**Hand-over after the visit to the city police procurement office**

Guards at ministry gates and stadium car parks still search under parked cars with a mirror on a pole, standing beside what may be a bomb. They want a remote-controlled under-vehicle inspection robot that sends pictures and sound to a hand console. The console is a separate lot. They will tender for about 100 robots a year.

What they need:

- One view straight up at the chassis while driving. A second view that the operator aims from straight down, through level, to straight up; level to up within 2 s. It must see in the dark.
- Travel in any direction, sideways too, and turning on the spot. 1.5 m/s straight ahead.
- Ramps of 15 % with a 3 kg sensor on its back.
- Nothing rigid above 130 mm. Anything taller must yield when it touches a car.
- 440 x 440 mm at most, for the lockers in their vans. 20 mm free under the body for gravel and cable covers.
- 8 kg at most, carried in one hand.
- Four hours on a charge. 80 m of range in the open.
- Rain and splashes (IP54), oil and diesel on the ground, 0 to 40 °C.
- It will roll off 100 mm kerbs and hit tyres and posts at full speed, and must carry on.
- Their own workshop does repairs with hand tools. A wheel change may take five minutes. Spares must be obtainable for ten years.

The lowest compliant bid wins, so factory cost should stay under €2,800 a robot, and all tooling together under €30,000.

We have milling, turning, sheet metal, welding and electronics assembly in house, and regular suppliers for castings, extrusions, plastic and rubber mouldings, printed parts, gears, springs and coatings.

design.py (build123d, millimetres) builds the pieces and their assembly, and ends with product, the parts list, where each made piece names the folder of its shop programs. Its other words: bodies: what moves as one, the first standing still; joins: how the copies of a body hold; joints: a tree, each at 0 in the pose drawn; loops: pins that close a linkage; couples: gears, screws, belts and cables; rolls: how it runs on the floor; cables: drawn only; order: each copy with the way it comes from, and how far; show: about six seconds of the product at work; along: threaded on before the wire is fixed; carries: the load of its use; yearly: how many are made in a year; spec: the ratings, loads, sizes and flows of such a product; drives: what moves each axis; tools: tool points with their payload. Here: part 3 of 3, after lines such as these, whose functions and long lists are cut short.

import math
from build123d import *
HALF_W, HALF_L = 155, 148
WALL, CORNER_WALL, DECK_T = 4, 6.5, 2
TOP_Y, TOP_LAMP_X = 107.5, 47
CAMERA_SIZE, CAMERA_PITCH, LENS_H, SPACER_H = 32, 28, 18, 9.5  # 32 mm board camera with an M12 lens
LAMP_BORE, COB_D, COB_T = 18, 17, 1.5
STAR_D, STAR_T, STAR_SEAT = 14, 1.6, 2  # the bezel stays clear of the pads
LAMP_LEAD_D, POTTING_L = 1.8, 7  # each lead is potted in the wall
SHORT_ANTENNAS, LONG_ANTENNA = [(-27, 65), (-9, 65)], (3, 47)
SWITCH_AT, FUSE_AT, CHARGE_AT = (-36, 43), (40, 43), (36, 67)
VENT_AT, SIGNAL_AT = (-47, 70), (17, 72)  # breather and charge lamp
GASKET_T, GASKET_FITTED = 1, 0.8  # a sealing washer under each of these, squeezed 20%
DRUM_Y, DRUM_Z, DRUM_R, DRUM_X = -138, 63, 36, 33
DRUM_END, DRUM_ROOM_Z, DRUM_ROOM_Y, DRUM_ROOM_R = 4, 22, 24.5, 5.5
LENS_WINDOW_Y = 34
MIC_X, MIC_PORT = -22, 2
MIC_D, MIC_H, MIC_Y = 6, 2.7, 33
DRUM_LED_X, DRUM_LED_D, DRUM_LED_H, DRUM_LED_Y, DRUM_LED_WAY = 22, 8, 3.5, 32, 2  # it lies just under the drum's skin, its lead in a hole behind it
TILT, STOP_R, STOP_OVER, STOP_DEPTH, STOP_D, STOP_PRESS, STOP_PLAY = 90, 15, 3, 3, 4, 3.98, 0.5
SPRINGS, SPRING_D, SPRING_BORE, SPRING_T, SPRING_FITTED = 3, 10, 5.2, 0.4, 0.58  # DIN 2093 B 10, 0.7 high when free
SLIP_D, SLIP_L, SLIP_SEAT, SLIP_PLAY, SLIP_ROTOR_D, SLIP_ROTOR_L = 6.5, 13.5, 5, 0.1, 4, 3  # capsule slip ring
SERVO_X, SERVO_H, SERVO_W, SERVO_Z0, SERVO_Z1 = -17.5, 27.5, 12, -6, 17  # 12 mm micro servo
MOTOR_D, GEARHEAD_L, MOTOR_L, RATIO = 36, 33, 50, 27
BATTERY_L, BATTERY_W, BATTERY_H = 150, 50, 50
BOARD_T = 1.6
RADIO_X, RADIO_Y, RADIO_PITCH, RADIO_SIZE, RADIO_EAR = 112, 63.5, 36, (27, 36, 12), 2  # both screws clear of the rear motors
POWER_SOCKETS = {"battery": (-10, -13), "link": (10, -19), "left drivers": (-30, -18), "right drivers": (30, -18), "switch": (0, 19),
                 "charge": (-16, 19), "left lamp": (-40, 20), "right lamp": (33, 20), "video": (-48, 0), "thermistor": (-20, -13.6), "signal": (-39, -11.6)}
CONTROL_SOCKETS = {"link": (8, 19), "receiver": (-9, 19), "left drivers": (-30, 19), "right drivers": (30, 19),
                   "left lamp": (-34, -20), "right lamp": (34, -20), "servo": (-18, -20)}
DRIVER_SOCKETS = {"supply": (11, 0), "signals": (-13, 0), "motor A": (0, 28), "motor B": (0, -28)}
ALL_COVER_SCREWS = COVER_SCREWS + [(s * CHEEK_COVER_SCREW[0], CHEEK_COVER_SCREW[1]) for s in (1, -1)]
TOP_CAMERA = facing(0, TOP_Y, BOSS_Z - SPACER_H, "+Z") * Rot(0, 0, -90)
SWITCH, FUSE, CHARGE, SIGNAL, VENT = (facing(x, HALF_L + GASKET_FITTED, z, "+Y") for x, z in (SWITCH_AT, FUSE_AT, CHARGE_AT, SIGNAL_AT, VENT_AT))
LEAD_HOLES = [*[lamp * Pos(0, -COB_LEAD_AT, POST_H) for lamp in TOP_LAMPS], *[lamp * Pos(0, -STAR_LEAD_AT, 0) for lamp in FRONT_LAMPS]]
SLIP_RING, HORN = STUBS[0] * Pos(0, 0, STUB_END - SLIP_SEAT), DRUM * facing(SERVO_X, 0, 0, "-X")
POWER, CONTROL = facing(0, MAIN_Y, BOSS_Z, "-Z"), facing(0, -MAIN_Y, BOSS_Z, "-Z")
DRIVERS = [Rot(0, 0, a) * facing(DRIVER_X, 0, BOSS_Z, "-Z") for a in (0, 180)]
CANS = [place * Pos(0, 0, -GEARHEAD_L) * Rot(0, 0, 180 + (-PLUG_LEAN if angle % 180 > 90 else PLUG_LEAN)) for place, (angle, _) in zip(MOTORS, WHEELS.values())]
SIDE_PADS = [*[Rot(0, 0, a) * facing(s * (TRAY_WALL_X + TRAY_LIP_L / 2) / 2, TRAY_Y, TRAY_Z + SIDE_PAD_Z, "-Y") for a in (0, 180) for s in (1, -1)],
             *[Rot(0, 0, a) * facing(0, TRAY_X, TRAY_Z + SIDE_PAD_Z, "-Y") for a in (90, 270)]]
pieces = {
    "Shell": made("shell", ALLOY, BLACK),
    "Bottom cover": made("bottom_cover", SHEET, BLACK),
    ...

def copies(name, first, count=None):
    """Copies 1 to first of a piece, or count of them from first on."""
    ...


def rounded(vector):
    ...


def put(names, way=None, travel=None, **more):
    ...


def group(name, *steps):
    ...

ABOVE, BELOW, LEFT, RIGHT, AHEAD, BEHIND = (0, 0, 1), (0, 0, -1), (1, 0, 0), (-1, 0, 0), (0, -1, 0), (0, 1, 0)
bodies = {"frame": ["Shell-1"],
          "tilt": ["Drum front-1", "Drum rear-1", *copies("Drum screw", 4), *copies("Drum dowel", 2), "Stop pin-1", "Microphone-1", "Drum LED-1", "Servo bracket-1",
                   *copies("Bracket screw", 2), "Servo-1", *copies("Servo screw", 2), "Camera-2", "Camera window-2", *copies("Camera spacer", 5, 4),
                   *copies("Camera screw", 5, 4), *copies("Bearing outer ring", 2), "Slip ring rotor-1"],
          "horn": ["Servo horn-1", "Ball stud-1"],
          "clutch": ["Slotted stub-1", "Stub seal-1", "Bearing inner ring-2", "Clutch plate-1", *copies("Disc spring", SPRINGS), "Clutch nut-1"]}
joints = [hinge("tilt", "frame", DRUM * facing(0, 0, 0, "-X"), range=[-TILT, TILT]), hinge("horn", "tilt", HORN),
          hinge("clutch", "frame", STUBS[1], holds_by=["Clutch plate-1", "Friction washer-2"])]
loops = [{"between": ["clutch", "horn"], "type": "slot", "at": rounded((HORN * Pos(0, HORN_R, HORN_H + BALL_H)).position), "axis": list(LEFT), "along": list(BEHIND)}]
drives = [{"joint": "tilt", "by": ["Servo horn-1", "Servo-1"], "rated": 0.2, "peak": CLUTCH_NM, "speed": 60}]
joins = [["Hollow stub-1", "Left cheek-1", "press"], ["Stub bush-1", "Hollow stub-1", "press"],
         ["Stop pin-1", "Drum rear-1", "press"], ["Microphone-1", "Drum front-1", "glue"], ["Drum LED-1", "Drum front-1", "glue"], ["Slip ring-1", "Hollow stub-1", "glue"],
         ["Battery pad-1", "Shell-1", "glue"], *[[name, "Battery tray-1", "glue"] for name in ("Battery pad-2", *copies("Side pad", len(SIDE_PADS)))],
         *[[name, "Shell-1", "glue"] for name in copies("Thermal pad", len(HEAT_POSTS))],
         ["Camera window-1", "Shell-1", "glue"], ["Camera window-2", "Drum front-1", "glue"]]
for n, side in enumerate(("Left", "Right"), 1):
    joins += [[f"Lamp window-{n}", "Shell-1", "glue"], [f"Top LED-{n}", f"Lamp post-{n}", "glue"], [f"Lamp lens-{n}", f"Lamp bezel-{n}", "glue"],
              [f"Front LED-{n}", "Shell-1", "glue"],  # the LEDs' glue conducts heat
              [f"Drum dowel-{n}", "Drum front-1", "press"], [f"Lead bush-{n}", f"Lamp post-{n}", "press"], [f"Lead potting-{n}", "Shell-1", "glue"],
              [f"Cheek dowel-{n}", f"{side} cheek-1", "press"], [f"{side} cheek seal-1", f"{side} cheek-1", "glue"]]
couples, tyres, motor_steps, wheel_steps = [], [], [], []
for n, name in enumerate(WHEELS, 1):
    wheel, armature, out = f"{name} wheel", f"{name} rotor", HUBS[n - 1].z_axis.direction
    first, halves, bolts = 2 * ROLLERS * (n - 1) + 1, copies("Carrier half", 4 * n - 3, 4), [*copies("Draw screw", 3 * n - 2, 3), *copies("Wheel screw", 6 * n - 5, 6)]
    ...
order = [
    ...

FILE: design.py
    group("left pivot", put("Left cheek-1"), put("Cheek dowel-1", ABOVE, 6), put("Hollow stub-1", RIGHT, 16), put("Stub bush-1", LEFT, 16),
          put(["Bearing inner ring-1", "Bearing outer ring-1"], RIGHT, 10), put(["Slip ring-1", "Slip ring rotor-1"], RIGHT, 8)),
    group("right pivot", put("Slotted stub-1"), put(["Bearing inner ring-2", "Bearing outer ring-2"], RIGHT, 32), put("Friction washer-1", RIGHT, 26), put("Stub seal-1", RIGHT, 24),
          put("Right cheek-1", RIGHT, 26), *[put(name, RIGHT, 12) for name in ("Friction washer-2", "Clutch plate-1", *copies("Disc spring", SPRINGS), "Clutch nut-1")],
          put("Cheek dowel-2", ABOVE, 6)),
    group("servo", put("Servo bracket-1"), put(["Servo-1", "Servo horn-1"], RIGHT, 25), put(copies("Servo screw", 2), RIGHT, 10), put("Ball stud-1", RIGHT, 5)),
    group("drum front", put("Drum front-1"), put(["Camera window-2", "Drum LED-1"], AHEAD, 5), put(["Microphone-1", *copies("Drum dowel", 2), *copies("Camera spacer", 5, 4)], BEHIND, 40),
          put("Camera-2", BEHIND, 40), put(copies("Camera screw", 5, 4), BEHIND, 35)),
    group("drum", put("Drum rear-1"), put("Stop pin-1", LEFT, 10), put("@servo", AHEAD, 30), put(copies("Bracket screw", 2), AHEAD, 35),
          put("@left pivot", LEFT, 20), put("@right pivot", AHEAD, 80), put("@drum front", AHEAD, 30), put(copies("Drum screw", 4), BEHIND, 50)),
    put("@drum", BELOW, 80), put(copies("Cheek screw", 6), AHEAD, 12), put(copies("Ledge screw", 2), BELOW, 75),
    put(["Left cheek seal-1", "Right cheek seal-1"], in_place="poured"),
    *motor_steps,
    group("tray", put("Battery tray-1"), put(["Battery pad-2", *copies("Side pad", len(SIDE_PADS))], ABOVE, 55), put("Battery-1", ABOVE, 55)),
    *[group(f"tray screw {n}", put(f"Tray screw-{n}"), put(f"Tray lock washer-{n}", ABOVE, 12)) for n in (1, 2, 3, 4)],
    put("Battery pad-1", BELOW, 80), put("@tray", BELOW, 80), put([f"@tray screw {n}" for n in (1, 2, 3, 4)], BELOW, 75),
    put("Cover seal-1", BELOW, 5), put("Bottom cover-1", BELOW, 10), put(copies("Cover screw", len(ALL_COVER_SCREWS)), BELOW, 10),
    *wheel_steps,
    put(copies("Short antenna", 2), BEHIND, 10), put("Long antenna-1", BEHIND, 10),
]

def cable(d, finish, *corners, in_drum=0):
    """A lead through these corners, each bent to a little over three diameters; the first in_drum points turn with the drum."""
    at = [Vector(c) for c in corners]
    ways = [(b - a).normalized() for a, b in zip(at, at[1:])]
    points = [(at[0], ways[0])]
    for corner, a, b in zip(at[1:], ways, ways[1:]):
        reach = 3.3 * d * math.tan(math.radians(a.get_angle(b)) / 2)
        points += [(corner - a * reach, a), (corner + b * reach, b)] if reach > 0.01 else [(corner, a)]
    points.append((at[-1], ways[-1]))
    return {"d": d, "finish": finish, "through": [["tilt" if k < in_drum else "frame", rounded(p), rounded(w)] for k, (p, w) in enumerate(points)]}


def plug(place, at, z, aside=0):
    """Down from a board's socket to the height z."""
    p = (place * Pos(at[0] + aside, at[1], BOARD_T)).position
    return [p, Vector(p.X, p.Y, z)]


def tab(place, length, side):
    return (place * Pos(3 * side, 0, -length - 5)).position


def in_drum(x, y, z):
    return x, DRUM_Y + y, DRUM_Z + z


# Supply rails and wiring
#   22.2 V (25.2 charged), 10 A peak: battery > power board J1 > J2 > 15 A fuse > main switch > J2 > J4, J5 > driver boards.
#     The switch cuts the drives and everything else; the battery stays joined to its charger.
#   27 V, 1.6 A, from a mains adapter: charge socket > power board J3 > 3 A fuse > damper > charger U2 > 3 A fuse > battery, 1.5 A up to 25.2 V.
#     The battery's thermistor, on J10, lets it charge from 0 to 45 C only. The charge lamp, on J11, is red while it charges, green when full, dark at a fault.
#   12 V, 2.2 A: power board U1 > video transmitter (J7), which feeds both cameras, top LEDs and the control board (J6).
#   5 V, 2 A: control board U2 > servo (J5), receiver (J4), front LEDs.   3.3 V, 0.1 A: control board U3 > controller and encoders.
#   Wheel motors, 1 A rated and 2 A peak: a DRV8871 each, limited to 2.1 A. One six-core lead carries motor and encoder to the
#     driver board's J3 or J4; a ten-core lead from its J2 carries PWM from the controller and encoder pulses to it.
#   The slip ring has three circuits for the tilt servo with its potentiometer (control board J5) and five for the drum's camera (video transmitter);
#     both plug into its leads inside the drum.   Microphone: the drum camera's sound input.   Drum LED: the drum camera's 12 V supply.
#   Top LEDs, 300 mA each: power board Q20, J8 and J9.   Front LEDs, 500 mA each: control board Q20, J6 and J7. The controller dims both.
RED, DARK, GREY, COAX = "red rubber", "black rubber", "grey plastic", "#b07a4a plastic"
RADIO_BACK, RADIO_INNER, RADIO_OUTER = RADIO_Y + RADIO_SIZE[1] / 2, RADIO_X - RADIO_SIZE[0] / 2, RADIO_X + RADIO_SIZE[0] / 2
VIDEO_D, VIDEO_Z, SERVO_LEAD_D, SERVO_LEAD_Z = 1.6, 0.9, 1.4, -0.9
SLIP_BACK = SLIP_RING.position.X
SLIP_FRONT = SLIP_BACK - SLIP_L - SLIP_ROTOR_L
MOTOR_LEAD_AT, UNDER_Z = 25, 38  # a motor's lead turns so far from its axis; the drivers' leads pass under the tray
SOCKET_END = HALF_L - WALL - GASKET_FITTED - 9
cables = [
    cable(4.5, RED, (-POWER_SOCKETS["battery"][0], BATTERY_W / 2, 67), *plug(POWER, POWER_SOCKETS["battery"], 67)[::-1]),
    cable(1.6, DARK, (-POWER_SOCKETS["thermistor"][0], BATTERY_W / 2, 72), *plug(POWER, POWER_SOCKETS["thermistor"], 72)[::-1]),
    cable(1.8, GREY, (SIGNAL * Pos(0, 0, -12)).position, (SIGNAL_AT[0], 126, SIGNAL_AT[1]), (24, 112, 75), (24, 70, 75), *plug(POWER, POWER_SOCKETS["signal"], 75)[::-1]),
    cable(2.5, RED, *plug(POWER, POWER_SOCKETS["switch"], 50, -2.5), (43, 92, 43), tab(FUSE, 28, 1)),
    cable(2.5, RED, tab(FUSE, 28, -1), (37, 104, 43), (-33, 104, 43), tab(SWITCH, 24, 1)),
    cable(2.5, RED, tab(SWITCH, 24, -1), (-39, 92, 43), *plug(POWER, POWER_SOCKETS["switch"], 50, 2.5)[::-1]),
    *[cable(1.6, colour, tab(CHARGE, 16, s), (CHARGE_AT[0] + 3 * s, 116, 67), (28 + 3 * s, 100, 59), *plug(POWER, POWER_SOCKETS["charge"], 59, -1.5 * s)[::-1])
      for s, colour in ((1, RED), (-1, DARK))],
    cable(4, GREY, *plug(POWER, POWER_SOCKETS["link"], 39), *plug(CONTROL, CONTROL_SOCKETS["link"], 39)[::-1]),
    cable(3, GREY, *plug(CONTROL, CONTROL_SOCKETS["receiver"], 32), (-80, 22, 32), (-138, 52, 36), (-138, 52, 84), (-RADIO_OUTER, 52, 84)),
    cable(2.2, RED, *plug(POWER, POWER_SOCKETS["video"], 76), (66, 54, 82), (RADIO_INNER, 54, 82)),
    cable(2.2, DARK, (TOP_CAMERA * Pos(12, 0, -BOARD_T - 3.5)).position, (0, TOP_Y - 12, 66), (54, 100, 66), (66, 100, 83), (105, 96, 83), (105, RADIO_BACK, 83)),
    # The drum's leads end on each side of the slip ring, so none of them twists
    cable(VIDEO_D, DARK, in_drum(11.5, SPACER_H + BOARD_T + 3.5 - DRUM_ROOM_Y, VIDEO_Z), *[in_drum(x, 0, VIDEO_Z) for x in (11.5, SLIP_FRONT)], in_drum=4),
    cable(SERVO_LEAD_D, "orange plastic", *[in_drum(x, 0, SERVO_LEAD_Z) for x in (SERVO_X + SERVO_H, SLIP_FRONT)], in_drum=2),
    cable(VIDEO_D, DARK, *[in_drum(x, 0, VIDEO_Z) for x in (SLIP_BACK, 56)], (56, -112, 79), (81, -60, 79), (81, 28, 79), (82, 49, 82), (RADIO_INNER, 49, 82)),
    cable(SERVO_LEAD_D, "orange plastic", *[in_drum(x, 0, SERVO_LEAD_Z) for x in (SLIP_BACK, 55)], (55, -112, 69), (52, -86, 71),
          *plug(CONTROL, CONTROL_SOCKETS["servo"], 71)[::-1]),
    cable(1.2, DARK, in_drum(MIC_X, MIC_H - MIC_Y, 0), *[in_drum(x, SPACER_H + BOARD_T / 2 - DRUM_ROOM_Y, 0) for x in (MIC_X, -CAMERA_SIZE / 2)], in_drum=4),
    cable(1.2, DARK, in_drum(DRUM_LED_X, -DRUM_LED_Y, 0), *[in_drum(x, SPACER_H + BOARD_T / 2 - DRUM_ROOM_Y, 0) for x in (DRUM_LED_X, CAMERA_SIZE / 2)], in_drum=4),
    cable(1.8, COAX, (LONG_ANTENNA[0], SOCKET_END, LONG_ANTENNA[1]), (3, 111, 49), (58, 112, 57), (70, 114, 84), (119, 102, 84), (119, RADIO_BACK, 84)),
    cable(1.8, COAX, (SHORT_ANTENNAS[0][0], SOCKET_END, SHORT_ANTENNAS[0][1]), (-27, 122, 65), (-66, 108, 83), (-105, 98, 83), (-105, RADIO_BACK, 83)),
    cable(1.8, COAX, (SHORT_ANTENNAS[1][0], SOCKET_END, SHORT_ANTENNAS[1][1]), (-9, 124, 65), (-20, 114, 57), (-58, 118, 57), (-72, 118, 83), (-119, 104, 83), (-119, RADIO_BACK, 83)),
]
for k, (s, side) in enumerate(((1, "left"), (-1, "right"))):
    top, front = (LEAD_HOLES[k] * Pos(0, 0, COB_T)).position, (LEAD_HOLES[k + 2] * Pos(0, 0, STAR_T)).position
    cables += [
        cable(3.5, RED, *plug(POWER, POWER_SOCKETS[f"{side} drivers"], UNDER_Z), *plug(DRIVERS[k], DRIVER_SOCKETS["supply"], UNDER_Z)[::-1]),
        cable(4, GREY, *plug(CONTROL, CONTROL_SOCKETS[f"{side} drivers"], UNDER_Z), *plug(DRIVERS[k], DRIVER_SOCKETS["signals"], UNDER_Z)[::-1]),
        cable(LAMP_LEAD_D, DARK, top, (top.X, top.Y, 76), *plug(POWER, POWER_SOCKETS[f"{side} lamp"], 76)[::-1]),
        cable(LAMP_LEAD_D, DARK, front, (front.X, -130, front.Z), (s * 53, -112, 57), (s * 53, -90, 57), *plug(CONTROL, CONTROL_SOCKETS[f"{side} lamp"], 61)[::-1]),
    ]
for can in CANS:
    start, bend = ((can * Pos(x, 0, -MOTOR_L - 6)).position for x in (16.5, MOTOR_LEAD_AT))
    cables.append(cable(3.5, DARK, start, bend, *plug(DRIVERS[start.X < 0], DRIVER_SOCKETS["motor A" if start.X * start.Y > 0 else "motor B"], bend.Z)[::-1]))

product = {
    "name": "Under-vehicle inspection robot",
    "yearly": 100,
    "pieces": pieces,
    "bodies": bodies,
    "joins": joins,
    "joints": joints,
    "loops": loops,
    "couples": couples,
    "drives": drives,
    "tools": [{"on": "Camera-2", "at": list(in_drum(0, -LENS_WINDOW_Y, 0)), "payload_kg": 0}],
    "rolls": {"along": [0, -1, 0], "wheels": tyres},
    "carries": [{"on": ["Shell-1"], "newtons": 30}],
    "cables": cables,
    "order": order,
    "show": [{"light": True, "seconds": 0.5}, {"move": {"roll": 300}, "seconds": 2}, {"move": {"tilt": TILT}, "seconds": 1.5},
             {"move": {"roll": 0}, "seconds": 2}, {"move": {"tilt": 0}, "seconds": 1.5}],
    "spec": {"grams": 6000, "size": [400, None, None], "volts": 22.2, "watts": 27.5, "run_hours": 4},
}
